We are a small robotics firm building a pilot lot of home service robots for fairs and trial households. Each robot patrols a flat, sends pictures to its absent owner, shows media and messages on a touch screen, and carries post and small things. It must look around while its screen stays towards the person using it, judge distance with two cameras, and return to its charger unaided. Children, pets and door sills are everyday company. It must not drive down a stair, and one push on a button must stop all motion. It works indoors on dry, hard floors and short carpet.

The charging dock exists. It gives regulated 36 V, 2 A through two contacts, 186 and 210 mm above the floor, on a head 100 mm wide.

| Need | Target or limit |
|---|---|
| Volume | 20 a year |
| Width; height | at most 560 mm; at most 800 mm |
| Turning | right round in an 800 mm hall |
| Mass, empty | at most 28 kg |
| Load | 1 kg on each side; papers up to A5 |
| Speed | at least 0.4 m/s |
| Door sill | 12 mm, square-edged, bins full |
| Running time | 2 h at 60 W average, 24 V system |
| Screen | at least 7 inch, readable seated and standing |
| Gaze | 80° to each side, 40° up, 12° down |
| Push on a person or object before it stops | at most 20 N |
| Hand leaning on top; foot on a side cover | 200 N; 80 N |
| Safety | to be assessed to ISO 13482 |
| Cost | at most €12,000 a robot; tooling at most €10,000 in all |

**Design reasoning**

## What the flat asks of it

I budget 25 kg empty and 27 kg with full bins, 265 N. The hard cases are the square sill, a hand on top, and a leg that no sensor saw.

A seated eye 1.1 m up and 1 m away looks down at a screen 440 mm high at 33°, so the screen leans back 33.7°. A face 1.6 m up, 1.2 m away, lies 39° above cameras at 620 mm. That sets the tilt.

## Choices that shape the robot

| Question | Taken | Set aside, and why |
|---|---|---|
| Floor contact | two driven wheels, one castor | four driven wheels: two more drives, and tyres that scrub when turning |
| Motor position | above the axle, by belt | in line: a 42 mm motor at axle height would block the batteries' way out at the rear |
| Looking aside | pan and tilt head | turning the body: the screen turns away from its user |
| Energy | two 12 V, 9 Ah lead blocks | lithium: lighter, but the mass limit doesn't need it and it costs more |
| Covers | sintered, plus formed sheet | injection moulding: one large tool could use up the tooling money |

The robot turns about the middle of its axle. Its farthest point, the bumper strip, is 345 mm away, so it sweeps a 690 mm circle.

## Getting over the sill

I estimate the centre of mass 75 mm ahead of the axle and 202 mm up. The castor touches down 235 mm ahead of the axle and carries 245 × 75/235 = 78 N. Its 37.5 mm radius needs a push of 78 × 27.5/25.5 = 84 N at a 12 mm edge.

When the 85 mm radius drive wheels climb, their support moves 43.5 mm forward to the edge. With full bins the centre of mass lies 69 mm ahead of the axle, so the castor keeps only 265 × 25.5/191.5 = 35 N. Each wheel takes 115 N: 115 × 43.5 gives 5.0 Nm, more than the drives' rated torque but within their peak. The tyre needs a grip of 0.6 at the edge.

A backward push of 245 × 75/700 = 26 N at hood height rocks the robot. Two ball units, 100 mm behind the axle and 16 mm up, catch it at 9° and still clear the sill.

## Four driven axes

| Axis | Needs | Motor and reduction give | Bearings and structure |
|---|---|---|---|
| Wheels | 5.0 Nm, briefly, at the sill | 35 W at 3,000 rpm, 20:1 head, 3:1 belt: 4.2 Nm rated, 6 peak, 0.445 m/s | two 6001; 12 mm axle |
| Pan | about 0.03 Nm to move 1.1 kg | NEMA 17 stepper, 4:1 belt: 0.6 Nm | two 6805, 17 mm apart |
| Tilt | about 0.01 Nm, balanced | NEMA 11 stepper, 4:1 belt: 0.14 Nm | two 6801 in the neck |

At peak the belt pulls 6/0.0382 = 157 N; I allow 240 N with pretension. The axle sees 115 × 47 + 240 × 17.5 = 9,600 N mm at the outer bearing, or 57 MPa. That bearing carries about 620 N. The gearhead carries no robot weight.

Brass counterweights balance the head. At 45° up, the eye rims pass 3.8 mm inside the clear dome, which keeps fingers out.

## A bumper that cannot wedge

The skirt slides and turns on one bush at the nose. Two outer bushes in wide windows hold it down and end its 12 mm stroke. Two springs of 0.32 N/mm, preloaded 9 mm, push back with 6 N at rest and 13 N at the end.

From 0.2 m/s the stop uses 1 mm to trip, 2 mm of delay and, with a good grip, about 7.5 mm of braking. Rangers and sonars therefore slow the robot to 0.2 m/s within 0.5 m of anything they see, and to 0.15 m/s within 0.2 m. On a slick floor that last speed takes 1 + 1.5 + 62.5 × (0.15/0.445)² = 10 mm; 0.2 m/s would take 16 mm, more than the stroke.

Nose sensors see the floor 94 mm ahead of the castor's contact. I estimate 67 mm for a full-speed stop on a slick floor.

## A frame inside, a skin outside

A 3 mm steel base plate steps up over the castor. Two aluminium decks stand above it on 257 and 183 mm posts. Batteries lie lowest, most boards above them, the head on top.

A hand on the dome presses its flange onto the well ring's eight lugs. If two lugs took all 200 N, each would see 100 N × 9 mm over 52 mm³: 17 MPa.

| Pieces | Material | Process and what it asks |
|---|---|---|
| Base plate, motor plates | steel S235, 3 mm | laser cut; the base is also bent; zinc plated |
| Battery tray, strap | steel DC01, 1.5 mm | laser cut, bent |
| Decks, turntable | aluminium 5052-H32 | laser cut; deck flanges with 3 mm inside bends |
| Posts | aluminium 6063-T6 | sawn profile, tapped ends |
| Bearing blocks, neck | aluminium 6061-T6 | milled; both bearing seats from one side |
| Wheels, pan shaft, housing, eye rings | aluminium 6061-T6 | turned |
| Wheel axles; tilt axle | steel C45; stainless 303 | turned |
| Bushes, pegs, counterweights | brass C360 | turned |
| Flanks; dome | ABS; PC | thermoformed: open shapes, trimmed edges |
| Other covers, cradles, brackets | PA12 | sintered, with bosses and seats built in; visible covers painted |
| Window | acrylic | laser cut, bent hot in one direction |
| Tyres; bumper strip | NR; EPDM rubber | pressed in two-part moulds |

Computer, 8 inch display, cameras, scanner, sensors, motors, belts, bearings and castor are bought.

## Power, stopping and leads

Two hours at 60 W takes 120 of the pack's nominal 216 Wh, or 56%. Blocks of 7 Ah, in the same case, would have to give 71%, about all that lead gives at this rate.

The dock feeds a charger that holds 27.4 V. A diode keeps the bare contacts dead away from the dock. They stand 6 mm proud of the door pad. The side panels reach 6 mm farther back still, but lie outside the dock's 100 mm head.

The latching stop button opens a relay that cuts all four motors. A second relay shorts the wheel motors through resistors, so they brake without power.

Head cables run through the pan shaft's 18 mm bore with slack for its travel. Everything in the main cover ends in one 62-way plug.

## Building and opening it

1. Fit castor, sensors, charger and both drive units to the base plate.
2. Strap in the batteries; add posts, electronics deck and head deck.
3. Fit side panels, fenders, bumper and rear door.
4. Bond and paint the bare cover, equip it, and lower it over the head.
5. Plug in the trunk and close the back shell with its bins.

Two screws release a fender; one more frees the wheel, and the belt follows once slackened. With the rear door off, the pack's plug pulled and two screws out, both batteries slide out on their strap.

## Check against the brief

| Target | Verdict |
|---|---|
| 20 a year | met by processes with little tooling |
| Width, height | met: 500 and 700 mm; the switching edges must keep within 30 mm a side, the raised dome within 100 mm |
| Turning | met: 690 mm circle, 756 mm with the longer skirt stroke |
| Mass | to be weighed; 25 kg budgeted |
| Load, A5 papers | room met: pocket 160 mm long; 1 kg a side to be tested |
| Speed | met at 24 V: 0.445 m/s; to be tested under load, and on short carpet, near the 21.5 V cut-off, where about 0.4 m/s is left. Missed on slick floors, where the bumper's stop allows about 0.35 m/s: the tyres need a grippier rubber, to be tested there |
| Sill | to be tested: it takes 5.0 Nm, over the rated 4.2 but within the 6 Nm peak, and a grip of 0.6. Missed from a standstill on a slick floor: the castor needs 84 N, and braking in 62.5 mm implies only 25 × 0.445²/(2 × 0.0625) = 40 N, so the grippier rubber is needed here too |
| 2 h at 60 W | to be tested, also with aged batteries: it takes 120 of 216 Wh, 56%, where 7 Ah blocks, at 71%, would leave no reserve |
| Screen | size met: 8 inch. A seated eye meets it square, one 1.6 m up and 1.2 m away about 10° off; letter size to be tested from both |
| Gaze | travel met: ±90°, 45° up, 15° down. Missed as a stereo view far aside and far up, where the hood hides one eye, and far aside from level down, where the roof beside the dome does. The hood must be cut back, and head and dome raised, until both eyes see clear; how far, within the 800 mm height, is to be worked out |
| Push at most 20 N | to be tested at the bumper up to 0.2 m/s with a good grip and 0.15 m/s on a slick floor; missed at full speed against something no sensor sees, and at the chest, fenders, bins and rear, which have no bumper. The skirt needs a 45 mm stroke on softer springs, as a full-speed stop with a good grip takes 1 + 4.5 + 37 = 43 mm; the turning circle grows to 756 mm. A slick floor, at 67 mm, would need a skirt too long for the hall, so a controller setting, made for each flat, holds top speed there to 0.35 m/s, to be tested: 1 + 3.5 + 62.5 × (0.35/0.445)² = 43 mm. The bare places need soft switching edges, their depth to be tested |
| Hand, foot | to be tested; the fender is estimated at about 6 MPa under the 80 N foot |
| Stairs | to be tested on slick floors |
| One push stops all motion | to be tested on the level, where the relay cuts all four motors; missed on a ramp until the drives have holding brakes |
| Dock | contacts met: 186 and 210 mm, 36 V, 2 A. Unaided return not shown: the receiver in the rear door needs an infrared beacon on the dock, and the buyer must say whether it has one; then to be tested |
| ISO 13482 | to be assessed |
| Cost | neither robot nor tooling costed: both need quotes before release, the tooling for the moulds of flanks, dome, tyres and bumper strip; lead batteries, stock belts, sintered covers and few moulds serve it |

Without a holding brake the robot creeps on a ramp. Each drive needs one that a spring closes when the stop relay opens, with a hand release; its torque and room are to be worked out. 
The bumper gives only about 6 mm to a sideways push. In turns the controller therefore holds the skirt's sideways speed to 0.1 m/s, which is 17° a second on the spot. Even on a slick floor the stop then takes about 1 + 1 + 62.5 × (0.1/0.445)² = 5 mm, to be tested.

Still open; the design changes are not yet in the model that follows:

- holding up its release: skirt stroke, switching edges, brakes, quotes for robot and tooling
- due before delivery: hood, height of head and dome, tyre rubber, the buyer's answer on the dock's beacon

design.py (build123d, millimetres) builds the pieces and their assembly, and ends with product, the parts list, where each made piece names the folder of its shop programs. Its other words: bodies: what moves as one, the first standing still; joins: how the copies of a body hold; joints: a tree, each at 0 in the pose drawn; after: joints that move first; stops: copies that meet at the end of a range; couples: gears, screws, belts and cables; rolls: how it runs on the floor; springs: their two ends; cables: drawn only; order: each copy with the way it comes from, and how far; show: about six seconds of the product at work; along: threaded on before the wire is fixed; carries: the load of its use; yearly: how many are made in a year; spec: the ratings, loads, sizes and flows of such a product; turn: leaves its place by turning; drives: what moves each axis; tools: tool points with their payload. Part 1 of 4:

FILE: design.py
import functools
import math

from build123d import *


CUT, KEEP = Mode.SUBTRACT, Mode.INTERSECT
SIDES = (1, -1)  # the robot's left (+x) and right
UP, DOWN, AHEAD, BACK = (0, 0, 1), (0, 0, -1), (0, -1, 0), (0, 1, 0)
FAR = 400

# ---- Skin. Rows: z, half width, front y, y of the widest line, rear y, fullness of the front and of the rear (2 is an ellipse)
CLOAK = ((10, 186, -213, 0, 226, 2, 2.4), (107, 185, -207, 0, 226, 2, 2.4), (205, 184, -198, 5, 228, 2, 2.5), (300, 181, -184, 12, 232, 2, 2.7), (400, 175, -168, 22, 238, 2, 2.9),
         (490, 166, -150, 32, 243, 2, 3), (560, 157, -132, 40, 243, 2, 3), (610, 149, -117, 45, 236, 2, 3), (660, 139, -100, 50, 222, 2, 3))
HULL = ((10, 172, -150, 18, 248, 2, 4.6), (120, 172, -150, 18, 248, 2, 4.4), (200, 172, -150, 18, 232, 2, 3.1), (260, 172, -150, 18, 224, 2, 2.7), (320, 170, -150, 18, 223, 2, 2.7), (420, 162, -150, 22, 223, 2, 2.7))
NOSE = ((196, 58, -183, -120, -40, 2.4, 2), (225, 82, -197, -120, -40, 2.5, 2), (260, 96, -202, -119, -40, 2.7, 2), (300, 103, -205, -117, -40, 2.8, 2), (340, 107, -209, -114, -40, 2.8, 2),
        (400, 110, -218, -108, -30, 2.8, 2), (460, 112, -226, -100, -20, 2.8, 2), (530, 113, -232, -92, -10, 2.8, 2))
ROOF = ((-230, 302), (-199, 356), (-164, 410), (-128, 464), (-92, 517), (-60, 562), (-28, 595), (8, 615), (55, 628), (128, 636), (200, 635), (275, 624))  # centre line of shield and top: y, z
CROWN = ((0, 0), (45, 1), (85, 5), (110, 10), (130, 17), (150, 29), (170, 46), (195, 72))  # x, fall of the roof
SHIELD_TIP, SHIELD_EDGE = (0, -209, 340), 5
WALL, CORE_WALL, BOND, SEAM = 3, 3.5, 0.15, 1
HEM_Z, BAND_Z, BAND_TOP, BAND_END, WAIST_Z, WEDGE_Z, COLLAR_Z = 21, 108.5, 128, -33, 300, 396, 559
FLANK_FRONT = ((256, 624), (150, 623, 400), (-10, 584, 130), (-94, 502, 130), (-122, 372, 900), (-158, 238, 90), (-212, 196))  # side view: y, z, radius
FLANK_REAR = ((-15, BAND_Z), (36, 370, 900), (52, 462, 80), (170, 524, 200), (256, 540))
FLANK = (*FLANK_FRONT, (-222, BAND_TOP), (BAND_END, BAND_TOP, 11), (BAND_END, BAND_Z), *FLANK_REAR)
LAP = 16  # bonded lap of fascia and collar under the flanks
DISC_Y, DISC_Z, DISC_D, DISC_HOLE, DISC_LEAN, DISC_SLOT, DISC_NOTCH, DISC_EDGE = 126, 557, 76, 56, 30, (46, 11), 7, 2.5
DISC_BORE, HOOK_W, HOOK_T, HOOK_ROOT, HOOK_EDGE, HOOK_BARB, HOOK_SLOPE = 50.4, 12, 1.8, 139, 23.3, 0.6, 45
EAR_FLARE, COVER_HOLE, COVER_WASHER, SPINE_W, TENON = 4, 7, (4.3, 12, 1.6), 32, (10, 8)
PIN_HOLE, PIN_SLOT = 4.3, 5.5  # the fascia takes one pin of the collar in a hole and the other in a slot
BUTT, SPLICE_Z = 0.1, 540  # glue line between the flanks, foot of the splice behind it
SKIRT_END = (-26.5, -19)  # y of its rear edge at hem and top
STRIP_Z, STRIP_H, STRIP_OUT, STRIP_END = 42, 16, 8, 78
WINDOW_T, WINDOW_NOSE_R, WINDOW_NOSE_ARC, WINDOW_SIDE_R, WINDOW_SIDE_ARC, WINDOW_FRONT = 2, 169, 40, 207, 43, -204.3

# ---- Chest
SCREEN_Y, SCREEN_Z, SCREEN_LEAN = -144, 440, 33.7
SCREEN_MOUTH, SCREEN_VIEW, SCREEN_DEPTH = (174, 131), (162, 121), 13
DISPLAY, DISPLAY_EARS = (183, 141, 9), (100, 153)  # 8 inch module
RECESS_W, RECESS_Z, RECESS_TOP, RECESS_BACK, RECESS_CORNER, BROW_R = 164, 258, 304, -162, 9, 36.5
GROOVE, GROOVE_V = (94, 2), -73  # under the screen
SCANNER_D, SCANNER_Y, SCANNER_Z, SCANNER_H, SCANNER_EARS, SCANNER_SEAT = 66, -174, 244, 58, 86, -148
SONAR_D, SONAR_PITCH, SONAR_L = 16, 24, 12
SONAR_PINS, SONAR_PIN_L, SONAR_WAY = 10, 7, 13
GRILLE, GRILLE_PITCH, GRILLE_D = ((82, 123), (114, 87), (132, 153), (96, 148), (82, 138)), 5, 2  # corners in the plane of the screen
SPEAKER_X, SPEAKER_V, SPEAKER_D, SPEAKER_DEPTH = 102, 112, 32, 24

# ---- Top
PAN_Y, TILT_Y, TILT_Z = 34, 44, 620
BARREL = ((134, 470), (131, 549), (128, 590, 9))  # radius, z
BARREL_FOOT, BARREL_BLEND = (0, -98, 507), (3, 9, 12, 15, 17, 18, 18, 18, 17, 15, 12, 9, 3)  # widths from side to side
DOME_R, DOME_Z, DOME_T, DOME_FOOT, DOME_FLANGE = 109, 580, 2.2, 584, 115
HOOD_R, HOOD_FRONT, HOOD_EDGE = 120, 36, ((36, 670), (114, 622))
HOOD_LIP_R = 77.5  # inner edge of the lips under the hood's sides
DECK_HALF, DECK_REAR, DECK_T = 119, 206, 1.6
MIC_ANGLE, MIC_Z = 29, 572
VENTS, VENT_D = ((134, 23), (122, 126)), 3  # in the collar, beside the deck
FLANK_VENT, FACE_VENT = (158, 614), (8, 2)  # y, z at a flank's top rear corner; x, z from the middle of the face
RING_ANGLES, RING_R, RING_LUG, RING_BOSS = (10, 38, 80, 140), 121, (12, 567, 6), 10  # screws round the dome; width, underside and thickness of their lugs
HEAD_R, HEAD_HALF, HEAD_WALL, HEAD_CAP, EAR_D = 42, 68, 2.5, 46, 40
EYE_X, EYE_D, EYE_BORE, EYE_REACH = 42, 38, 28, 52

# ---- Flanks and back
AXLE_Y, WHEEL_R = 125, 85  # wheel
FENDER = ((112, 70, 96), (134, 70, 122), (156, 71, 133), (172, 68, 131), (187, 60, 123), (202, 50, 117), (213, 43, 114), (218, 40, 113))  # x, height of the centre, radius
FENDER_SEAM, FENDER_RIM, FENDER_BLEND = 185.5, 7, (8, 8, 9, 10, 10, 11, 13, 14, 15, 15, 15, 15, 15, 13, 11, 8, 5, 2)  # widths from the front hem to behind the crown
MOUTH_Z, MOUTH_R, SPIGOT_L, FENDER_LUG, FENDER_TAB = 61, 118, 5.5, (177, 109.5), (23.5, 8)
FENDER_LIFT, FENDER_LIP, FENDER_LIP_Z = 5, 3, 100  # the lip behind the mouth: how far it rises, its thickness, where it begins
RIDGE_X, RIDGE_LAND = (125, 146), ((200, 0), (233, 0), (223.5, 126), (213, 143), (200, 143))  # trims the ridge inside a side panel, behind the wheel; side view
CORNER_X, CORNER_Y, CORNER_Z = 167.5, -15, 27  # the screw at a side panel's front corner
CAP_Z, CAP_R, CAP_X, CAP_CROWN, CAP_RING, CAP_HEM = 40, 102, 210, 238, 85, 17
BIN_X, BIN_Y, BIN_TOE, BIN_SLOT = 208, 57, 11.5, 20  # outer front edge; the bins toe in toward the rear
BIN_SIDE = ((0, 263), (166, 287, 12), (166, 494, 8), (0, 482, 56))  # side view from that edge: back, z, radius
CUP = ((362, -3, 35, 141), (384, 20, 27, 149), (404, 39, 22, 154), (424, 49, 20, 156), (450, 51, 20, 156), (475, 51, 20, 156), (500, 51, 20, 156))  # z, out, front, rear
BIN_COVE, COVE_LAND = ((62, 2), (78, 5), (94, 8), (110, 11), (126, 14), (142, 17), (157, 20)), 1.3  # back from that edge, width of the cove between a bin's top and the back shell
CUP_RIM, CUP_DIVIDER, CUP_BLEND = 488, 92, (*[8] * 10, *[10] * 14, 8, 6, 4, *[3] * 10)  # widths from the front of the rim, round the bottom to its rear
DOOR_HALF, PAD_Y, PAD_HALF, PAD_Z = 85, 246, 52, (160, 268)

# ---- Frame
PLATE_T, BEND_R, BASE_Z, STEP_Y, NOSE_Z = 3, 3, 30, -66, 95
BASE_TOP, NOSE_TOP = BASE_Z + PLATE_T, NOSE_Z + PLATE_T
RIM_BREAK = 0.3  # chamfer on both edges of the base plate's rim, which a hand meets when the robot is lifted
BASE_PLAN = ((36, -187, 20), (80, -170, 20), (130, -126, 20), (140, -92, 10), (140, -52, 10), (150, -40, 10), (150, 190, 10), (114, 229, 10), (82, 238, 20))
MID_Z, NECK_Z = 290, 476
MID_TOP, NECK_TOP = MID_Z + PLATE_T, NECK_Z + PLATE_T
LOWER_POSTS = [(s * 105, y) for y in (-52, 166) for s in SIDES]
UPPER_POSTS = [(s * x, y) for x, y in ((108, -28), (95, 130)) for s in SIDES]
MID_PLAN = ((118, -85, 10), (126, -45, 20), (150, -2, 10), (150, 110, 10), (120, 178, 10), (98, 197, 10), (55, 197, 2), (55, 200))
NECK_PLAN = ((119.7, -42, 8), (119.7, 146, 4), (55, 208, 10), (55, 216))
MID_TAB_Y, NECK_TAB_Y, TAB_X, MID_TAB_Z, NECK_TAB_Z = 206, 222, 40, 314, 498
UPSTAND_X, UPSTAND_W = 125.7, 24
LOOM_HOLES, NECK_HOLE, LOOM_D = ((134, 30), (-134, 30)), (-72, 84), 18
NOSE_HOLES, LEAD_D = ((54, -86), (-54, -86)), 10
BATTERY, BATTERY_Y, TRAY_T, STRAP_W, PAD_T = (151, 65, 94), 25, 1.5, 44, 8  # 12 V 9 Ah block
BATTERY_Z, BATTERY_PLAY, PAD_SQUEEZE, STRAP_FOOT, FUSE_HOLES = BASE_TOP + TRAY_T, 1, 2.5, 22, 46
STRAP_TOP = BATTERY[2] + PAD_T - PAD_SQUEEZE
TRAY_WALL, TRAY_END, TRAY_SCREW = 186, 237, (85, 200)
CASTOR_Y, CASTOR_R, CASTOR_TRAIL, CASTOR_HOLES, CASTOR_PLATE = -134, 37.5, 24, 45, 60
ROLLER_X, ROLLER_Y, ROLLER_HOLES, ROLLER_BALL, ROLLER_LIFT = 62, 225, 28, 12, 16  # the balls clear a 15 mm sill
PACK_AT, PACK_HOLES, PACK_BODY = (85, 160), 25, (11, 19)  # XT60 panel socket
TRUNK_AT, TRUNK_HOLES, TRUNK_Z = (122, 118), 63.5, MID_Z + 25  # D-sub, shell size C
SHELL_AT, SHELL_HOLES = (-62, 208, 410), 25  # D-sub, shell size E
LOOP_MOUNTS = ((70, 160, NECK_Z), (80, 100, MID_Z))  # the service loops of back shell and rear door hang from these

# ---- Wheel drive, x from the centre plane
BLOCK_X, BLOCK_LIP, BLOCK_L, BLOCK_W, BLOCK_TOP, BLOCK_HOLES = 84, 4, 48, 50, 25, 34
PLATE_X = BLOCK_X + BLOCK_L
B6001, B6805, B6801 = (12, 28, 8, 17.1), (25, 37, 7, 28.8), (12, 21, 5, 14.9)  # bore, outside, width, inner ring
AXLE_D, AXLE_END, KEY_W, KEY_X, KEY_L = 12, 167.5, 4, 153, 25
PULLEY_X, HUB_X, HUB_END, RIM_X, RIM_W, TYRE_T = 139, 152, 168, 162, 26, 6
MOTOR_PCD, MOTOR_PILOT, TENSION = 35, 22, 3
DRIVE_BELT, PAN_BELT, TILT_BELT = (5, 48, 16, 350), (2, 80, 20, 280), (2, 64, 16, 230)  # pitch, driven teeth, driving teeth, length

# ---- Neck
HOUSING_H, HOUSING_D, HOUSING_FLANGE, HOUSING_PCD, PAN_LIP = 26, 46, 66, 56, 2
PAN_BORE, PAN_FLANGE, PAN_FLANGE_Z, NECK_FOOT, PAN_END, PAN_PULLEY_Z, PAN_HUB_TOP = 18, 54, 507, 511, 449, 458, 474
NECK_HALF, NECK_BOSS, NECK_LIP, NECK_WEB, NECK_SHOULDER, NECK_SCREWS, TABLE_SCREWS = 10, 15, 2, 4, 565, 40, 43
NECK_SEAT, TILT_TENSION, TILT_PILOT = B6801[1] + 0.03, 2, 24
TABLE_R, FLAG_R, TILT_FLAG_R = 80, 48, 25
VANE_T, VANE_ARC, VANE_TOP, TILT_VANE_ARC, PAN_STOP, STOP_PIN = 1.6, 100, 2.5, 24, 95, 4.2
WEIGHT_D, WEIGHT_L, CRADLE_BACK = 18, 26.5, 9
TILT_AXLE, TILT_PULLEY_X, CRADLE_X, CRADLE_SCREW, CRADLE_FACE, CAMERA_Y, LAMP_Y = 41, 11, 28, 35, -14, -19, -28
NEMA17, NEMA11 = (42, 40, 31, 3, 25), (28, 32, 23, 2.5, 22)  # square, length, hole pitch, thread, shaft length

# ---- Bumper and sensors
BUMP, TRIP, SHELF_Y, SHELF_T, BUSH_D, BUSH_L, BUSH_HEAD = 12, 1, -128, 3.8, 8, 4.2, 28
PIVOT_Y, GUIDE_X, GUIDE_Y, PIVOT_PLAY, GUIDE_PLAY, LEG_WINDOW = -175, 122, -88, 0.3, 4.8, (20, 26.5, 7)
GUIDES = [(0, PIVOT_Y), *((s * GUIDE_X, GUIDE_Y) for s in SIDES)]
SWING = round(math.degrees(BUMP / 2 / GUIDE_X), 1)  # one side of the skirt at rest, the other fully in
SHELF_PLAN = ((16, -164, 4), (16, -192, 8), (41, -192, 12), (41, SHELF_Y, 3), (96, SHELF_Y, 6), (96, -76, 6), (FAR, -76), (FAR, -FAR))
SPRING_X, SPRING_Z, SPRING_Y, SPRING_D, SPRING_WIRE, SPRING_FITTED, SPRING_FREE, SPRING_POCKET = 77, NOSE_TOP + 9, -132, 8, 0.6, 27, 36, 4
GATE_X, GATE_Y, GATE_HOLES, GATE_GAP, WIDE_HOLES, WIDE_GAP = 45, -110, 19, 3.2, 29, 13
RANGER_PLAN = ((47, -174, 2), (94, -143, 7), (148, -82, 66))  # x, y and degrees outward, on each side of the middle one
RANGER_Y, RANGER_Z, RANGER_DIP, RANGER_HOLES, RANGER_EAR, RANGER_BODY, RANGER_SOCKET = -186, 120, 8, 37, 2.2, (29.5, 13), (10, 12.4, 6)
CLIFF_X, CLIFF_Y, CLIFF_DROP, CLIFF_LEAN, CLIFF_FLANGE, CLIFF_SCREWS, TRACK_LEAD, TRACK_Z = 62, -134, 11, 40, 3.2, (14, 19), 97, 58
FRONT_LEG, REAR_LEG, LEG_D, LEG_LEAN, FOOT_TOP, RAIL_TOP, LAP_Z = (30, -172), (122, -119), 12, 47, 112.5, 150, 188
RAIL_LEGS = [(s * x, y) for x, y in (FRONT_LEG, REAR_LEG) for s in SIDES]
LOOM_ANGLE, LOOP_ANGLES, MOUNT_Z = 62, (-51, -25, 25, 51), (200, 385)
PANEL_FEET, PANEL_LUGS, BRACKET_SCREWS = ((100, 218),), ((140, 72), (92, 187)), (131, 143)
DOOR_X, DOOR_SCREWS = 75, ((234, 140), (202, 280))
FAN_Y, FAN_Z, FAN_HOLES, STOP_Y, STOP_Z, STOP_DISH = 226, 365, 50, 224, 438, 60
CONTACT, CONTACT_Z, SWITCH_X, SWITCH_Z, SWITCH_WELL = (64, 8, 10), (186, 210), 24, 244, (82, 28, 6)
REAR_SONAR_Y, REAR_SONAR_Z, BEACON_Z = 246, 141, 170

# ---- Boards: size, centre on the middle deck, sockets (x, y)
BOARD_T, BOARD_Z, BOARD_EDGE = 1.6, MID_Z + 10, 4
POWER_BOARD, MOTOR_BOARD, SENSOR_BOARD, COMPUTER, LAMP_BOARD, CHARGER_BOARD = (112, 88), (112, 88), (150, 62), (146, 102), (26, 30), (50, 84)
POWER_SOCKETS = {"battery": (48, 27), "main switch": (12, -38), "charge": (37, -38), "stop": (28, 38), "fan": (12, 38), "computer": (-14, 37), "motors": (-48, 26), "link": (-49, 0),
                 "sensors": (-32, -38), "cover": (-12, -36)}
CHARGER_SOCKETS = {"jack": (-9, 36), "dock": (7, 35), "charge": (0, -37)}
MOTOR_SOCKETS = {"supply": (48, 26), "link": (49, 4), "left motor": (-48, 20), "left encoder": (-34, -38), "right encoder": (-16, -38), "right motor": (-48, -20), "pan motor": (-32, 38), "tilt motor": (-14, 38),
                 "pan switch": (12, 38), "tilt switch": (24, 38), "serial": (38, 38), "interlock": (20, -38)}
SENSOR_SOCKETS = {"supply": (16, 25), "audio": (32, 25), "cover": (52, 24), "rear": (-14, 25), "serial": (-30, 25), "interlock": (-43, 25), "lamp": (-57, 25), "start": (69, 15), "left side": (69, 3), "right side": (-69, 3),
                  "left cliffs": (69, -12), "right cliffs": (-69, -12), "nose cliffs": (-16, -25), "bumper": (16, -25)}
LAMP_SCREWS = 18
POWER_AT, MOTOR_AT, SENSOR_AT, COMPUTER_AT = (62, 30), (-62, 30), (0, -50), (0, 136)
CHARGER_AT, CHARGER_Z = (110, 46), BASE_Z + 10  # on the base plate, beside the batteries


# ======== Modelling helpers

def outline(corners):
    """A face through corners (x, y) or (x, y, radius)."""
    points, ends, edges = [Vector(*c[:2]) for c in corners], [], []
    for k, corner in enumerate(corners):
        p, radius = points[k], corner[2] if len(corner) > 2 else 0
        a, b = (points[k - 1] - p).normalized(), (points[(k + 1) % len(points)] - p).normalized()
        half = math.radians(a.get_angle(b)) / 2
        ends.append((p + a * (radius / math.tan(half)), p + (a + b).normalized() * (radius / math.sin(half) - radius), p + b * (radius / math.tan(half))) if radius else (p, p, p))
    for k, (a, middle, b) in enumerate(ends):
        if a != b:
            edges.append(Edge.make_three_point_arc(a, middle, b))
        edges.append(Edge.make_line(b, ends[(k + 1) % len(ends)][0]))
    return Face(Wire(edges))


def both_sides(corners):
    """The corners of a left half, and their mirror image."""
    return (*corners, *((-c[0], *c[1:]) for c in reversed(corners)))


def prism(plane, corners, start, end):
    return Solid.extrude(plane.offset(start) * outline(corners), plane.z_dir * (end - start))


def block(xs, ys, zs):
    return Solid.make_box(*(abs(b - a) for a, b in (xs, ys, zs)), Plane((min(xs), min(ys), min(zs))))


def rod(place, d, start, end):
    """A round bar along the z axis of a place."""
    return place * Solid.make_cylinder(d / 2, end - start, Plane.XY.offset(start))


def turned(corners):
    """A body of revolution about z through corners (radius, z)."""
    return Solid.revolve(Plane.XZ * outline(corners), 360, Axis.Z)


def facing(point, way, across=None):
    """A place at a point, its z axis along way."""
    return Plane(point, x_dir=across or ((0, 1, 0) if abs(Vector(way).X) > 0.9 else (1, 0, 0) if abs(Vector(way).X) < 1e-9 else Vector(way).cross(Vector(UP))), z_dir=way).location


def between(rows, at):
    """A row at any height, on smooth curves through the given rows."""
    k = min(max(sum(r[0] <= at for r in rows) - 1, 0), len(rows) - 2)
    a, b = rows[k], rows[k + 1]
    h, before, after = b[0] - a[0], rows[max(k - 1, 0)], rows[min(k + 2, len(rows) - 1)]
    t = (at - a[0]) / h
    return [(1 + 2 * t) * (1 - t) ** 2 * a[i] + t * (1 - t) ** 2 * h * (b[i] - before[i]) / (b[0] - before[0]) + t * t * (3 - 2 * t) * b[i] + t * t * (t - 1) * h * (after[i] - a[i]) / (after[0] - a[0])
            for i in range(1, len(a))]


def on_rows(rows, z, angle):
    half, front, mid, rear, full_front, full_rear = between(rows, z)
    s, c = math.sin(math.radians(angle)), math.cos(math.radians(angle))
    depth, n = (mid - front, full_front) if c > 0 else (rear - mid, full_rear)
    r = (abs(s) ** n + abs(c) ** n) ** (-1 / n)
    return Vector(half * r * s, mid - depth * r * c, z)


def normal(rows, z, angle):
    return (on_rows(rows, z, angle + 0.1) - on_rows(rows, z, angle - 0.1)).cross(on_rows(rows, z + 1, angle) - on_rows(rows, z - 1, angle)).normalized()


def spot(rows, z, angle, inset=0):
    """The point at height z, so many degrees round from the front, inset under the skin."""
    n = normal(rows, z, angle)
    level = Vector(n.X, n.Y, 0)
    return on_rows(rows, z, angle) - level * (inset / level.length ** 2)


def stations(rows, inset):
    """The heights of a skin's sections; an inner skin runs past both ends."""
    low, high, count = rows[0][0] - inset / 2, rows[-1][0] + inset / 2, len(rows) + 4
    return [low + (high - low) * k / (count - 1) for k in range(count)]


@functools.cache
def skin(rows, inset=0):
    """The solid lofted through rows, inset under their skin."""
    step, wires = 10, []
    for z in stations(rows, inset):
        edges = []
        for start in (-90, 90):
            angles = range(start, start + 181, step)
            ways = [(spot(rows, z, a + 0.5, inset) - spot(rows, z, a - 0.5, inset)) * step for a in (start, start + 180)]
            edges.append(Edge.make_spline([spot(rows, z, a, inset) for a in angles], ways, parameters=list(range(len(angles))), scale=False))
        wires.append(Wire(edges))
    return Solid.make_loft(wires)


def blend(bodies, crease, start, end, widths, sunk=0.3):
    """A cove along the inside crease between two bodies, from one share of its length to another, so wide on each body at even steps; its toes lie sunk in them."""
    sections = []
    for k, width in enumerate(widths):
        share = start + (end - start) * k / (len(widths) - 1)
        point, way = crease @ share, crease % share
        normals = [min(body.faces(), key=lambda face: face.distance_to(point)).normal_at(point) for body in bodies]
        toes = [body.shell().closest_points(point + (other - own * other.dot(own)).normalized() * width)[0] - own * sunk for body, own, other in zip(bodies, normals, normals[::-1])]
        a, b, root = (p - way * (p - point).dot(way) for p in (*toes, point - (normals[0] + normals[1]) * 1.5))
        sections.append(Wire([Edge.make_bezier(a, point, b), Edge.make_line(b, root), Edge.make_line(root, a)]))
    return Solid.make_loft(sections)


@functools.cache
def sky(depth=0):
    """All that lies above the crowned roof, or above a surface so deep under it."""
    line, count, wires = Edge.make_spline([Vector(0, y, z) for y, z in ROOF]), 22, []
    for k in range(count):
        along = line % (k / (count - 1))
        plane = Plane(line @ (k / (count - 1)), x_dir=(1, 0, 0), z_dir=-along)
        falls = [(x, between(CROWN, abs(x))[0], between(CROWN, abs(x) + 1)[0] - between(CROWN, abs(x))[0]) for x in range(-195, 196, 15)]
        top = Edge.make_spline([Vector(x, -fall - depth * math.hypot(1, slope)) for x, fall, slope in falls], parameters=list(range(len(falls))))
        corners = [top @ 1, Vector(195, 220), Vector(-195, 220), top @ 0]
        wires.append(plane * Wire([top, *(Edge.make_line(a, b) for a, b in zip(corners, corners[1:]))]))
    return Solid.make_loft(wires)


@functools.cache
def core(depth=0):
    """The body under the flanks: nose, shield, roof and the barrel round the dome; or the room so deep inside it."""
    (r0, z0), (r1, z1), (r2, z2, edge) = BARREL
    drum = PAN * turned(((0, z0), (r0 - depth, z0), (r1 - depth, z1), (r2 - depth, z2 - depth, edge - depth), (0, z2 - depth)))
    with BuildPart() as p:
        add(skin(CLOAK, WALL + BOND + depth))
        add(skin(NOSE, depth))
        add(sky(depth), mode=CUT)
        shield = p.part.solid()
        add(drum)
        add(block((-FAR, FAR), (-FAR, FAR), (0, 180 - depth)), mode=CUT)
        if not depth:
            air = (block((-FAR, FAR), (-FAR, FAR), (WAIST_Z, 520)) - skin(NOSE)).solid()  # a cove in the air round the shield rounds its edge
            add(blend((air, sky()), min(p.edges(), key=lambda e: e.distance_to(SHIELD_TIP)), 0.01, 0.99, (2, *[SHIELD_EDGE] * 39, 2), 0.1), mode=CUT)
            add(blend((drum, shield), min(p.edges(), key=lambda e: e.distance_to(BARREL_FOOT)), 0.08, 0.92, BARREL_BLEND))
    return p.part


def dome_ball(radius):
    return Pos(0, PAN_Y, DOME_Z) * Rot(0, 0, -90) * Solid.make_sphere(radius, angle1=-30)


def skin_x(rows, y, z):
    """How far out the skin lies at y and z."""
    low, high = 0, 180
    for _ in range(24):
        low, high = ((low + high) / 2, high) if on_rows(rows, z, (low + high) / 2).Y < y else (low, (low + high) / 2)
    return on_rows(rows, z, low).X


def pitch_radii(belt):
    return [belt[0] * teeth / (2 * math.pi) for teeth in belt[1:3]]


def tip_radii(belt):
    return [r - (0.57 if belt[0] == 5 else 0.25) for r in pitch_radii(belt)]


def centres(belt):
    """The distance between the pulleys that a stock belt gives."""
    large, small = pitch_radii(belt)
    free = belt[3] - math.pi * (large + small)
    return round((free + math.sqrt(free ** 2 - 8 * (large - small) ** 2)) / 4, 1)


def grid(dx, dy):
    return [(a * dx / 2, b * dy / 2) for a in SIDES for b in SIDES]


def board_holes(size):
    corners = grid(size[0] - 2 * BOARD_EDGE, size[1] - 2 * BOARD_EDGE)
    return corners if size in (COMPUTER, CHARGER_BOARD) else corners + [(0, y) for _, y in corners[:2]]


def raised(rows, z, angle, out):
    n = normal(rows, z, angle)
    return facing(on_rows(rows, z, angle) + n * out, n)


# ======== Places

PAN = Pos(0, PAN_Y, 0)
TILT = Pos(0, TILT_Y, TILT_Z)
SCREEN = Pos(0, SCREEN_Y, SCREEN_Z) * Rot(90 - SCREEN_LEAN, 0, 0)  # x across, y up the slope, z out of the glass
ALONG_X = Plane.YZ.location  # z along x, x along y, y along z
DRIVES = [Pos(0, AXLE_Y, WHEEL_R) * Rot(0, 0, turn) * ALONG_X for turn in (0, 180)]  # z outward along the axle
MOTORS = [drive * Pos(0, centres(DRIVE_BELT), 0) for drive in DRIVES]
PAN_MOTOR = Pos(0, PAN_Y + centres(PAN_BELT), 0)
TILT_AXIS = TILT * ALONG_X
TILT_MOTOR = TILT_AXIS * Pos(0, -centres(TILT_BELT), 0)
CRADLES = [TILT, TILT * Rot(0, 180, 0)]
CAMERAS = [TILT * facing((s * EYE_X, CAMERA_Y, 0), AHEAD) for s in SIDES]
LAMP = TILT * facing((0, LAMP_Y, 0), AHEAD)
BOARDS = [(size, Pos(*at, BOARD_Z)) for size, at in ((POWER_BOARD, POWER_AT), (MOTOR_BOARD, MOTOR_AT), (SENSOR_BOARD, SENSOR_AT), (COMPUTER, COMPUTER_AT))]
CHARGER = Pos(*CHARGER_AT, CHARGER_Z)
BATTERIES = [Pos(0, BATTERY_Y + s * BATTERY[1] / 2, BATTERY_Z) for s in (-1, 1)]
ROLLERS = [Pos(s * ROLLER_X, ROLLER_Y, BASE_Z) for s in SIDES]
HANDS = [Pos(0, AXLE_Y, 0) * Rot(0, 0, turn) * Pos(0, -AXLE_Y, 0) for turn in (0, 180)]  # from the left wheel to each wheel
CLIFF_BRACKETS = [Pos(s * CLIFF_X, CLIFF_Y, NOSE_Z) for s in SIDES]
CLIFF_SEAT = Pos(0, 0, -CLIFF_DROP) * Rot(180 - CLIFF_LEAN, 0, 0)  # looks forward under the skirt's hem, at the floor 94 ahead of the castor wheel; the stop from full speed takes 67 at most
NOSE_CLIFFS = [bracket * CLIFF_SEAT for bracket in CLIFF_BRACKETS]
TRACK_CLIFFS = [facing((s * (RIM_X + RIM_W / 2), AXLE_Y + k * TRACK_LEAD, TRACK_Z), DOWN, (k, 0, 0)) for s in SIDES for k in SIDES]  # behind and ahead of each tyre
FUSE = Pos(0, BATTERY_Y, BATTERY_Z + STRAP_TOP + TRAY_T) * Rot(0, 0, 90)
RANGER_SPOTS = sorted([(0, RANGER_Y, 0), *((s * x, y, s * aim) for x, y, aim in RANGER_PLAN for s in SIDES)])  # five beams run ahead, 65 apart at most where the robot has to brake
RANGERS = [Pos(x, y, RANGER_Z) * Rot(0, 0, aim) * facing((0, 0, 0), AHEAD, (-1, 0, 0)) * Rot(-RANGER_DIP, 0, 0) for x, y, aim in RANGER_SPOTS]  # they dip to see feet
BUMPER_GATES = [Pos(s * GATE_X, GATE_Y, NOSE_TOP) for s in SIDES]
GATES = [PAN * Rot(0, 0, -VANE_ARC / 2) * Pos(-FLAG_R, 0, NECK_TOP), TILT * facing((-NECK_HALF, 0, -TILT_FLAG_R), (-1, 0, 0), UP)]
PAN_STOPS = [PAN * Rot(0, 0, s * (PAN_STOP + VANE_ARC / 2 + math.degrees(math.asin(STOP_PIN / 2 / FLAG_R)))) * Pos(-FLAG_R, 0, NECK_Z) for s in SIDES]
SEATS = [Pos(s * SPRING_X, SPRING_Y + SPRING_FITTED, NOSE_TOP) for s in SIDES]
COLLAR_SONARS = [facing((0, -99, 562 + s * SONAR_PITCH / 2), AHEAD) for s in SIDES]
WAIST_SONARS = [raised(NOSE, 321 + k * SONAR_PITCH / 2, s * 64, 1) for s in SIDES for k in SIDES]
SIDE_SONARS = [facing((s * 172.5, 45 + k * 2, 219 + k * SONAR_PITCH / 2), (s, 0, 0)) for s in SIDES for k in SIDES]
REAR_SONARS = [facing((s * SONAR_PITCH / 2, REAR_SONAR_Y, REAR_SONAR_Z), BACK) for s in SIDES]
BEACON = facing((0, PAD_Y, BEACON_Z), BACK)
MICROPHONES = [PAN * Rot(0, 0, s * MIC_ANGLE) * facing((0, -125, MIC_Z), AHEAD) for s in SIDES]
SPEAKERS = [SCREEN * Pos(s * SPEAKER_X, SPEAKER_V, -SPEAKER_DEPTH) for s in SIDES]
BUTTON = facing((171.8, 41, 279), (1, 0, 0))
STOP = facing((0, STOP_Y, STOP_Z), BACK)
FAN = facing((0, FAN_Y, FAN_Z), AHEAD)
CONTACTS = [facing((0, PAD_Y - 4, z), BACK) for z in CONTACT_Z]
MAIN_SWITCH, JACK = (facing((s * SWITCH_X, PAD_Y - SWITCH_WELL[2], SWITCH_Z), BACK) for s in SIDES)
PACK_SOCKET, TRUNK_SOCKET = Pos(*PACK_AT, MID_TOP), Pos(*TRUNK_AT, TRUNK_Z)
SHELL_SOCKET = facing(SHELL_AT, AHEAD)
TIE_MOUNTS = [raised(CLOAK, z, LOOM_ANGLE, -WALL - 0.3) * Rot(180, 0, 0) for z in MOUNT_Z]
DECK_MOUNTS = [facing(point, DOWN) for point in LOOP_MOUNTS]
FLANK_VENTS = [facing((s * skin_x(CLOAK, *FLANK_VENT), *FLANK_VENT), (s, 0, 0)) for s in SIDES]
CORNERS = [facing((s * CORNER_X, CORNER_Y, CORNER_Z), (s, 0, 0)) for s in SIDES]
BRACKETS = [Pos(0, CORNER_Y, 0) * Rot(0, 0, turn) for turn in (0, 180)]
COLLAR_PINS = [PAN * Rot(0, 0, s * 17) * Pos(0, -123.5, COLLAR_Z) for s in SIDES]
WEIGHTS = [cradle * facing((CRADLE_SCREW, CRADLE_BACK, 0), BACK) for cradle in CRADLES]
RING_LUGS = [PAN * Rot(0, 0, s * a) * Pos(0, -RING_R, RING_LUG[1]) for a in RING_ANGLES for s in SIDES]
STRAP_FEET, STRAP_PEGS = ([(s * 11, BATTERY_Y + k * (BATTERY[1] + 14)) for s in SIDES] for k in SIDES)
CAP_BOSSES = [(AXLE_Y + 90 * math.cos(math.radians(a)), CAP_Z + 90 * math.sin(math.radians(a))) for a in (0, 90, 180)]
BIN = Pos(BIN_X, BIN_Y, 0) * Rot(0, 0, BIN_TOE)
BIN_BOSSES = [(round(skin_x(CLOAK, y, z)) - 9, y, z) for y, z in ((184, 335), (190, 400), (188, 465), (62, 412))]
FLIP = Rot(180, 0, 0)


def under(points, z):
    return [Pos(x, y, z) * FLIP for x, y in points]


def over(points, z):
    return [Pos(x, y, z) for x, y in points]


def round_each(places, points, z=0, flip=False):
    return [place * Pos(x, y, z) * (FLIP if flip else Pos()) for place in places for x, y in points]


def mirrored(points):
    return [(s * x, y) for s in SIDES for x, y in points]


def on_circle(d, count=4, start=45):
    return [(d / 2 * math.cos(math.radians(start + k * 360 / count)), d / 2 * math.sin(math.radians(start + k * 360 / count))) for k in range(count)]


def pair(pitch):
    return [(pitch / 2, 0), (-pitch / 2, 0)]


BLOCK_FEET = [(BLOCK_X + BLOCK_L / 2 + x, AXLE_Y + y) for x, y in grid(28, BLOCK_HOLES)]
BLOCK_DOWELS = [(BLOCK_X + BLOCK_L / 2, AXLE_Y + s * BLOCK_HOLES / 2) for s in SIDES]
CASTOR_FEET = [(x, CASTOR_Y + y) for x, y in grid(CASTOR_HOLES, CASTOR_HOLES)]
SEAT_HOLES = [(7, 9), (-7, 9)]
CLIFF_HOLES = mirrored([CLIFF_SCREWS])
FENDER_SCREWS = mirrored([(FENDER_LUG[0], AXLE_Y + k * FENDER_LUG[1]) for k in SIDES])
PAN_DOWELS = on_circle(HOUSING_PCD, 2, 0)
TRUNK_FEET = [(TRUNK_AT[0], TRUNK_AT[1] + s * TRUNK_HOLES / 2) for s in SIDES]

FIXINGS = {
    "castor nuts": ("Clinch nut M5", over(CASTOR_FEET, NOSE_TOP)),
    "castor": ("Button screw M5x10", under(CASTOR_FEET, NOSE_Z - 2.5)),
    "rollers": ("Button screw M3x5", round_each(ROLLERS, pair(ROLLER_HOLES), -2.2, True)),
    "cliff sensors": ("Tapping screw 2.9x9.5", round_each(NOSE_CLIFFS, pair(RANGER_HOLES), RANGER_EAR)),
    "cliff brackets": ("Button screw M3x6", round_each(CLIFF_BRACKETS, CLIFF_HOLES, -CLIFF_FLANGE, True)),
    "track sensors": ("Tapping screw 2.9x9.5", round_each(TRACK_CLIFFS, pair(RANGER_HOLES), RANGER_EAR)),
    "bumper switches": ("Button screw M3x6", round_each(BUMPER_GATES, pair(WIDE_HOLES), 3.2)),
    "tray": ("Button screw M3x5", over(mirrored([TRAY_SCREW]), BATTERY_Z)),
    "brackets": ("Tapping screw 2.9x13", under(mirrored([(x, CORNER_Y) for x in BRACKET_SCREWS]), BASE_Z)),
    "spring seats": ("Tapping screw 2.9x13", round_each(SEATS, SEAT_HOLES, -PLATE_T, True)),
    "guides": ("Button screw M4x10", under(GUIDES, NOSE_Z)),
    "pegs": ("Button screw M4x10", under(STRAP_PEGS, BASE_Z)),
    "strap nuts": ("Clinch nut M4", under(STRAP_FEET, BASE_Z)),
    "strap": ("Button screw M4x8", over(STRAP_FEET, BATTERY_Z + TRAY_T)),
    "fuse nuts": ("Clinch nut M4", round_each([FUSE], pair(FUSE_HOLES), -TRAY_T, True)),
    "fuse": ("Button screw M4x8", round_each([FUSE], pair(FUSE_HOLES), 3.5)),
    "dowels": ("Dowel 4x10", over(mirrored(BLOCK_DOWELS), BASE_Z)),
    "blocks": ("Button screw M5x12", under(mirrored(BLOCK_FEET), BASE_Z)),
    "motor plates": ("Button screw M4x10", round_each(DRIVES, grid(BLOCK_HOLES, BLOCK_HOLES), PLATE_X + PLATE_T)),
    "gearmotors": ("Button screw M4x10", round_each(MOTORS, on_circle(MOTOR_PCD), PLATE_X + PLATE_T)),
    "drive pulleys": ("Set screw M4x5", [m * facing((0, 8.5, HUB_X + 3), BACK) for m in MOTORS]),
    "wheels": ("Cap screw M5x12", [d * Pos(0, 0, HUB_END + 1.2) for d in DRIVES]),
    "lower posts": ("Button screw M5x12", under(LOWER_POSTS, BASE_Z)),
    "middle deck": ("Cap screw M5x12", over(LOWER_POSTS, MID_TOP)),
    "upper posts": ("Cap screw M5x12", under(UPPER_POSTS, MID_Z)),
    "neck deck": ("Cap screw M5x12", over(UPPER_POSTS, NECK_TOP)),
    "standoffs": ("Standoff M3x10", [place * Pos(x, y, -10) for size, place in BOARDS for x, y in board_holes(size)]),
    "boards": ("Button screw M3x6", [place * Pos(x, y, BOARD_T) for size, place in BOARDS for x, y in board_holes(size)]),
    "charger standoffs": ("Standoff M3x10", round_each([CHARGER], board_holes(CHARGER_BOARD), BASE_Z - CHARGER_Z)),
    "charger": ("Button screw M3x6", round_each([CHARGER], board_holes(CHARGER_BOARD), BOARD_T)),
    "trunk standoffs": ("Standoff M3x25", over(TRUNK_FEET, MID_Z)),
    "trunk socket": ("Button screw M3x6", over(TRUNK_FEET, TRUNK_Z + 1)),
    "pack socket": ("Button screw M3x6", round_each([PACK_SOCKET], [(0, s * PACK_HOLES / 2) for s in SIDES], 3)),
    "pan stops": ("Standoff M3x16", PAN_STOPS),
    "pan dowels": ("Dowel 4x10", round_each([PAN], PAN_DOWELS, NECK_Z)),
    "pan housing": ("Button screw M4x10", round_each([PAN], on_circle(HOUSING_PCD), NECK_Z, True)),
    "pan motor": ("Button screw M3x6", round_each([PAN_MOTOR], grid(NEMA17[2], NEMA17[2]), NECK_Z, True)),
    "pan switch": ("Button screw M3x6", round_each(GATES[:1], pair(GATE_HOLES), 3)),
    "pan pulley": ("Set screw M3x5", [PAN * facing((17.5, 0, PAN_HUB_TOP - 3.5), (1, 0, 0))]),
    "pan motor pulley": ("Set screw M3x5", [PAN_MOTOR * facing((0, 7, PAN_HUB_TOP - 3.5), BACK)]),
    "neck": ("Countersunk screw M4x12", round_each([PAN], [(0, s * NECK_SCREWS / 2) for s in SIDES], PAN_FLANGE_Z, True)),
    "pan flag": ("Button screw M3x6", round_each([PAN], [(-21, s * 6) for s in SIDES], NECK_FOOT + VANE_TOP)),
    "tilt motor": ("Cap screw M2.5x8", round_each([TILT_MOTOR], grid(NEMA11[2], NEMA11[2]), NECK_HALF)),
    "tilt motor pulley": ("Set screw M3x5", [TILT_MOTOR * facing((7, 0, TILT_PULLEY_X + 12.5), (1, 0, 0))]),
    "turntable": ("Button screw M3x8", over([(0, TILT_Y + s * TABLE_SCREWS / 2) for s in SIDES], NECK_SHOULDER + 3)),
    "tilt switch": ("Button screw M3x8", round_each(GATES[1:], pair(GATE_HOLES), 3)),
    "tilt pulley": ("Set screw M3x5", [TILT_AXIS * facing((11, 0, TILT_PULLEY_X + 12.5), (1, 0, 0))]),
    "cradles": ("Cap screw M3x40", [weight * Pos(0, 0, WEIGHT_L) for weight in WEIGHTS]),
    "cameras": ("Tapping screw 2.2x6.5", round_each(CAMERAS, [(14, 14), (-14, -14)], BOARD_T)),
    "lamp board": ("Tapping screw 2.2x6.5", round_each([LAMP], pair(LAMP_SCREWS), 0, True)),
    "face": ("Tapping screw 2.9x13", [TILT * facing((x, CRADLE_FACE + 4, z), BACK) for x, z in grid(2 * EYE_X + 2, 44)]),
    "back of head": ("Tapping screw 2.9x9.5", [TILT * facing((s * 50, 23, 0), BACK) for s in SIDES]),
    "caps": ("Tapping screw 2.9x9.5", [facing((s * (CAP_X - 3), y, z), (-s, 0, 0)) for s in SIDES for y, z in CAP_BOSSES]),
    "foot inserts": ("Insert M4x8", under(mirrored(PANEL_FEET), BASE_TOP)),
    "lug inserts": ("Insert M4x8", over(mirrored(PANEL_LUGS), MID_Z)),
    "door inserts": ("Insert M4x8", [facing((s * DOOR_X, y, z), BACK) for s in SIDES for y, z in DOOR_SCREWS]),
    "fender inserts": ("Insert M4x8", under(FENDER_SCREWS, sum(FENDER_TAB))),
    "bracket inserts": ("Insert M4x8", [corner * Pos(0, 0, -4) for corner in CORNERS]),
    "fenders": ("Button screw M4x16", under(FENDER_SCREWS, FENDER_TAB[0])),
    "panel corners": ("Button screw M4x10", CORNERS),
    "panel feet": ("Button screw M4x10", under(mirrored(PANEL_FEET), BASE_Z)),
    "panel lugs": ("Button screw M4x10", over(mirrored(PANEL_LUGS), MID_TOP)),
    "door": ("Button screw M4x10", [facing((s * DOOR_X, y + 3, z), BACK) for s in SIDES for y, z in DOOR_SCREWS]),
    "contacts": ("Button screw M3x8", round_each(CONTACTS, pair(44), -4, True)),
    "middle tab nuts": ("Clinch nut M4", [facing((s * TAB_X, MID_TAB_Y - PLATE_T, MID_TAB_Z), AHEAD) for s in SIDES]),
    "neck tab nuts": ("Clinch nut M4", [facing((s * TAB_X, NECK_TAB_Y - PLATE_T, NECK_TAB_Z), AHEAD) for s in SIDES]),
    "back shell": ("Button screw M4x10", [facing((s * TAB_X, y + 3.5, z), BACK) for y, z in ((MID_TAB_Y, MID_TAB_Z), (NECK_TAB_Y, NECK_TAB_Z)) for s in SIDES]),
    "bins": ("Tapping screw 4.2x19", [facing((s * x, y, z), (-s, 0, 0)) for s in SIDES for x, y, z in BIN_BOSSES]),
    "fan": ("Tapping screw 2.9x9.5", round_each([FAN], grid(FAN_HOLES, FAN_HOLES), 3.5)),
    "shell socket": ("Tapping screw 2.9x9.5", round_each([SHELL_SOCKET], [(0, s * SHELL_HOLES / 2) for s in SIDES], 1)),
    "rail inserts": ("Insert M4x8", under(RAIL_LEGS, NOSE_TOP)),
    "rail": ("Button screw M4x10", under(RAIL_LEGS, NOSE_Z - COVER_WASHER[2])),
    "rangers": ("Tapping screw 2.9x9.5", round_each(RANGERS, pair(RANGER_HOLES), 0, True)),
    "display": ("Tapping screw 2.9x9.5", round_each([SCREEN], grid(*DISPLAY_EARS), -SCREEN_DEPTH - DISPLAY[2], True)),
    "scanner": ("Tapping screw 2.9x13", [facing((s * SCANNER_EARS / 2, SCANNER_SEAT + 3, SCANNER_Z + SCANNER_H / 2), BACK) for s in SIDES]),
    "well ring": ("Tapping screw 2.9x16", [lug * FLIP for lug in RING_LUGS]),
    "upstand nuts": ("Clinch nut M4", [facing((s * (UPSTAND_X - PLATE_T), DISC_Y, DISC_Z + k * 9), (-s, 0, 0)) for s in SIDES for k in SIDES]),
    "shoulders": ("Button screw M4x10", [facing((s * (UPSTAND_X + CORE_WALL + COVER_WASHER[2]), DISC_Y, DISC_Z + k * 9), (s, 0, 0)) for s in SIDES for k in SIDES]),
}


def places(job):
    return FIXINGS[job][1]


def plan(job):
    return [(p.position.X, p.position.Y) for p in places(job)]


def rods(where, d, start, end):
    return [rod(place, d, start, end) for place in where]


def left_of(where):
    return [place for place in where if place.position.X > 0]


def sonar_seats(where, out):
    """Seats for the cans, each with a way through its floor for both pins."""
    return rods(where, SONAR_D + 0.2, -SONAR_L, out) + rods(where, SONAR_WAY, -SONAR_L - 3, 0)


# ======== Covers. At this number they are sintered in nylon and painted; the flanks and the dome are thermoformed.

@functools.cache
def make_flank_left():
    """For bonding, its hole goes over a spigot of the collar and its lower edge stands on the window rail. The halves are cemented edge to edge, over the rail's spine in front
    and the collar's splice behind; that joint is filled and sanded, and the bare cover is sprayed as one before anything is put into it."""
    with BuildPart() as p:
        with BuildSketch(Plane.YZ.offset(BUTT / 2)):  # two halves
            add(outline(FLANK))
            with Locations((DISC_Y, DISC_Z)):
                Circle(DISC_HOLE / 2, mode=CUT)
            with Locations(FLANK_VENT):
                Circle(VENT_D / 2, mode=CUT)
        extrude(amount=FAR, dir=(1, 0, 0))
        add(skin(CLOAK), mode=KEEP)
        add(skin(CLOAK, WALL), mode=CUT)
    return p.part


def make_flank_right():
    return mirror(make_flank_left(), Plane.YZ)


def lap_line():
    """Where fascia and collar end under the flanks, in the side view."""
    return ((-FAR, LAP_Z), (-172, LAP_Z), (-158 + LAP, 232), (-122 + LAP, 368), (-90 + LAP, 490), (-30 + LAP, 548), (40, 577), (150, 604), (FAR, 612))


def grille_holes():
    """The holes of the perforated fields over the speakers."""
    field, rows = outline(GRILLE), [(SPEAKER_X + (i + j % 2 / 2) * GRILLE_PITCH, SPEAKER_V + j * GRILLE_PITCH * 0.87) for j in range(-6, 10) for i in range(-5, 7)]
    over_speaker = lambda x, v: math.hypot(x - SPEAKER_X, v - SPEAKER_V) < SPEAKER_D / 2 + 3
    return [rod(SCREEN * Pos(s * x, v), GRILLE_D, (3 if over_speaker(x, v) else -6) - SPEAKER_DEPTH, 16) for s in SIDES for x, v in rows if field.is_inside((x, v, 0))]


def waist_recess(grow=0):
    side = ((-FAR, RECESS_Z - 44 - grow), (RECESS_BACK + grow, RECESS_Z + 4 - grow), (RECESS_BACK + grow, RECESS_TOP + grow), (-FAR, RECESS_TOP + grow))
    with BuildPart() as p:
        add(prism(Plane.YZ, side, -RECESS_W / 2 - grow, RECESS_W / 2 + grow))
        fillet([edge for edge in p.edges() if edge.length > RECESS_W + 9], RECESS_CORNER + grow)
    return p.part

def make_fascia():
    scanner = Pos(0, SCANNER_Y, SCANNER_Z)
    with BuildPart() as room:
        add(core(CORE_WALL))
        add(SCREEN * block((-DISPLAY[0] / 2, DISPLAY[0] / 2), (-DISPLAY[1] / 2 - 1, DISPLAY[1] / 2 + 1), (-SCREEN_DEPTH, 9)), mode=CUT)  # frame of the display
        add(rods(places("display"), 7, -26, -1.5), mode=CUT)
        add(waist_recess(CORE_WALL), mode=CUT)  # liner of the recess
        add(prism(Plane.XZ, both_sides(((14, 220), (38, 238), (50, 262), (50, 284), (38, 312))), -SCANNER_SEAT, FAR), mode=CUT)  # seat of the scanner
        add(rods(WAIST_SONARS, SONAR_D + 4, -SONAR_L - 2, 1), mode=CUT)
        add(rods(SPEAKERS, SPEAKER_D + 4, -3, 24) + rods(COLLAR_PINS, 10, -12, 1), mode=CUT)
    with BuildPart() as p:
        add(core())
        add(Pos(0, SCANNER_Y + 2, RECESS_TOP) * turned(((0, -1), (BROW_R, -1), (BROW_R, 4, 3), (28, 13), (0, 13))))  # brow over the scanner
        add(room.part, mode=CUT)
        add(prism(Plane.YZ, (*lap_line()[:6], (0, COLLAR_Z), (-FAR, COLLAR_Z)), -FAR, FAR), mode=KEEP)
        with BuildSketch(Plane(SCREEN).offset(-SCREEN_DEPTH - 0.5)):
            RectangleRounded(*SCREEN_VIEW, 2)
        with BuildSketch(Plane(SCREEN).offset(3)):
            RectangleRounded(*(2 * a - b - 4 for a, b in zip(SCREEN_MOUTH, SCREEN_VIEW)), 5)
        loft(mode=CUT)
        with BuildSketch(Plane(SCREEN).offset(-6), mode=Mode.PRIVATE) as groove, Locations((0, GROOVE_V)):
            SlotOverall(*GROOVE)
        add(Solid.extrude(groove.sketch.face(), Plane(SCREEN).z_dir * 12) & sky(DECK_T), mode=CUT)
        add(waist_recess(), mode=CUT)
        add(rod(scanner, SCANNER_D + 1, -0.5, SCANNER_H + 0.5), mode=CUT)
        add(block((-SCANNER_D / 2 - 0.6, SCANNER_D / 2 + 0.6), (SCANNER_Y, 0), (SCANNER_Z - 0.5, SCANNER_Z + SCANNER_H + 0.5)), mode=CUT)
        add(Pos(0, -226, SCANNER_Z) * turned(((0, -46), (46, 1), (0, 1))), mode=CUT)  # scoop under the scanner
        add(prism(Plane.XZ, ((-11.3, 580), (-11.3, 538.7, 11), (11.3, 538.7, 11), (11.3, 580)), 70, 120), mode=CUT)  # notch for the sonar pod
        add(sonar_seats(WAIST_SONARS, 4), mode=CUT)
        with BuildSketch(Plane.XY.offset(COLLAR_Z + 1)), Locations(tuple(COLLAR_PINS[1].position)[:2]):  # along the line between the pins
            SlotOverall(PIN_SLOT, PIN_HOLE)
        extrude(amount=-9, mode=CUT)
        add([rod(COLLAR_PINS[0], PIN_HOLE, -8, 1), block((-TENON[0] / 2 - 0.15, TENON[0] / 2 + 0.15), (-FAR, 0), (0, LAP_Z + TENON[1] + 0.1))], mode=CUT)  # for the collar's pins and the rail's tenon
        add(rods(SPEAKERS, SPEAKER_D + 0.4, -4, 0) + [horn & core(CORE_WALL / 2) for horn in rods(SPEAKERS, SPEAKER_D - 5, -1, 30)], mode=CUT)
        add(grille_holes(), mode=CUT)
        add(rods(places("display"), 2.3, -11, 0) + rods(places("scanner"), 2.3, -13.5, 0), mode=CUT)
    return p.part


def deck_plan(grow=0):
    return both_sides(((94 + grow, -14 - grow), (DECK_HALF + grow, 22, 80), (DECK_HALF + grow, 128, 90), (74 + grow, DECK_REAR + grow, 56)))


def make_collar():
    """Two springy ears with flared tips slide over the neck deck's upstands; the spigots on them locate the flanks."""
    inner, outer, knee, tip = UPSTAND_X, UPSTAND_X + CORE_WALL, DISC_Z - 30, DISC_Z - 44
    section = ((inner, 660), (inner, knee), (inner + EAR_FLARE, tip), (outer + EAR_FLARE, tip), (outer, knee), (outer, 660))
    ears = [prism(Plane.XZ, [(s * x, z) for x, z in section], -DISC_Y - 30, 30 - DISC_Y) for s in SIDES]
    spigots = [(rod(axis, DISC_HOLE - 0.3, outer - 1, 180) - rod(axis, DISC_BORE, 0, FAR)) & skin(CLOAK, 0.3) for axis in (facing((0, DISC_Y, DISC_Z), (s, 0, 0)) for s in SIDES)]
    with BuildPart() as room:
        add(core(CORE_WALL))
        add(rods(MICROPHONES, 9, -4, 6), mode=CUT)
    with BuildPart() as recess:
        add(prism(Plane.XY, deck_plan(0.3), 580, 700))
        add(sky(DECK_T + 0.02), mode=KEEP)
    with BuildPart() as kept:
        add(prism(Plane.YZ, ((-FAR, COLLAR_Z + 0.4), (0, COLLAR_Z + 0.4), *lap_line()[6:], (FAR, 700), (-FAR, 700)), -FAR, FAR))
        add(prism(Plane.XZ, both_sides(((SPINE_W / 2, SPLICE_Z, 6), (SPINE_W / 2, 596, 20), (SPINE_W / 2 + 24, 620))), -FAR, -DECK_REAR))  # splice behind the flanks' rear joint
    with BuildPart() as p:
        add(core())
        add(kept.part, mode=KEEP)
        add(room.part, mode=CUT)
        add([part & core(CORE_WALL / 2) for part in ears + rods(RING_LUGS, RING_BOSS, RING_LUG[2], 80)])  # ears for the shoulder screws, bosses for the well ring
        add(spigots + [pin * turned(((0, -6), (1.4, -6), (2, -5), (2, 0.05), (5, 0.05), (5, 10), (0, 10))) for pin in COLLAR_PINS])  # the pins locate the fascia
        add(prism(Plane.XZ, ((-11, 585, 10.9), (-11, 539, 10.9), (11, 539, 10.9), (11, 585, 10.9)), 85, 99))  # sonar pod
        add(recess.part, mode=CUT)
        add(dome_ball(DOME_R + 0.5), mode=CUT)
        add(rod(PAN, 2 * DOME_FLANGE + 3, COLLAR_Z, DOME_FOOT + DOME_T + 0.05), mode=CUT)
        add(sonar_seats(COLLAR_SONARS, 1), mode=CUT)
        add(rods(MICROPHONES, 6.2, -5, 0) + rods(MICROPHONES, 2, 0, 9) + rods(over(mirrored(VENTS), DOME_FOOT + 6), VENT_D, 0, 50), mode=CUT)
        add(rods(places("well ring"), 2.3, -17.5, 0) + rods(places("shoulders"), COVER_HOLE, -6, 0) + rods(FLANK_VENTS, VENT_D, -11, 0), mode=CUT)
        add([block((s * 120, s * 131), (DISC_Y + k * (HOOK_EDGE - 4), DISC_Y + k * HOOK_EDGE), (DISC_Z - HOOK_W / 2 - 0.5, DISC_Z + HOOK_W / 2 + 0.5)) for s in SIDES for k in SIDES], mode=CUT)  # windows for the discs' hooks
    return p.part


def make_top_deck():
    with BuildPart() as p:
        add(prism(Plane.XY, deck_plan(), 580, 700))
        add(sky(DECK_T), mode=KEEP)
        add(sky(), mode=CUT)
        add([dome_ball(DOME_R + 0.5), dome_ball(HOOD_R + 0.4) & block((-FAR, FAR), (HOOD_EDGE[1][0] - 18, FAR), (0, 700))], mode=CUT)  # the hood stands on the collar
    return p.part


def make_hood():
    (y0, z0), (y1, z1) = HOOD_EDGE
    foot = y1 - 14
    with BuildPart() as mouth:
        add(dome_ball(HOOD_R - WALL))
        add(prism(Plane.YZ, ((y0 - 10, z0 + 10), (foot, z1 + 13), (foot, 645), (200, 650), (200, 720), (y0 - 10, 720)), -FAR, FAR), mode=KEEP)
    with BuildPart() as land:  # squares off the lips' inner edges
        add(rod(facing((0, PAN_Y, DOME_Z), (0, z0 - z1, y1 - y0)), 2 * HOOD_LIP_R, 0, HOOD_LIP_R + 2 * WALL))
        add(block((-FAR, FAR), (foot, FAR), (0, 720)), mode=CUT)
    with BuildPart() as p:
        add(dome_ball(HOOD_R))
        add(prism(Plane.YZ, ((y0, z0, 6), (y1, z1), (200, z1), (200, 720), (HOOD_FRONT - 8, 720)), -FAR, FAR), mode=KEEP)
        add(dome_ball(DOME_R + 1.5), mode=CUT)
        add(mouth.part, mode=CUT)
        add(land.part, mode=CUT)
        add(sky(DECK_T), mode=KEEP)
    return p.part


def make_dome():
    foot = lambda radius, z: (math.sqrt(radius ** 2 - (z - DOME_Z) ** 2), z)
    inner, top = DOME_R - DOME_T, DOME_FOOT + DOME_T
    with BuildPart() as p:
        with BuildSketch(Plane.XZ):
            with BuildLine():
                RadiusArc((0, DOME_Z + DOME_R), foot(DOME_R, top), DOME_R)
                Polyline(foot(DOME_R, top), (DOME_FLANGE, top), (DOME_FLANGE, DOME_FOOT), foot(inner, DOME_FOOT))  # flange
                RadiusArc(foot(inner, DOME_FOOT), (0, DOME_Z + inner), -inner)
                Line((0, DOME_Z + inner), (0, DOME_Z + DOME_R))
            make_face()
        revolve(axis=Axis.Z)
    return p.part


def make_dome_gasket():
    with BuildPart() as p:
        with BuildSketch():
            Circle(DOME_FLANGE)
            Circle(DOME_R - DOME_T + 0.4, mode=CUT)
        extrude(amount=3)
    return p.part


def make_well_ring():
    """Lines the well round the turntable, and clamps the dome's flange under the collar. Eight gusseted lugs, all round, take a hand that leans on the dome."""
    top, low, wall, (width, foot, thick) = DOME_FOOT - 2, NECK_SHOULDER, DOME_R - DOME_T - 0.8, RING_LUG
    rim, knee = RING_R - DOME_FLANGE - 1, top - 2 - foot
    with BuildPart() as lug:
        with BuildSketch(Plane.YZ):
            add(outline(((-4, 0), (RING_R - TABLE_R - 8, 0), (RING_R - 103, knee), (rim, knee), (rim, thick), (-4, thick))))
        extrude(amount=width / 2, both=True)
        fillet(lug.edges().filter_by(Axis.Z).group_by(Axis.Y)[0], 4)
    with BuildPart() as liner:  # rises inside the dome as far as the roof
        add(dome_ball(wall))
        add([dome_ball(wall - 2), sky(), block((-FAR, FAR), (-FAR, FAR), (0, top - 1))], mode=CUT)
    with BuildPart() as p:
        add(PAN * turned(((TABLE_R + 2, low), (TABLE_R + 7, low), (103, top - 3), (DOME_FLANGE + 1, top - 3), (DOME_FLANGE + 1, top), (102, top), (TABLE_R + 6, low + 3), (TABLE_R + 2, low + 3))))
        add(liner.part)
        add([place * lug.part for place in RING_LUGS])
        add(rods(RING_LUGS, 3.4, 0, thick), mode=CUT)
    return p.part
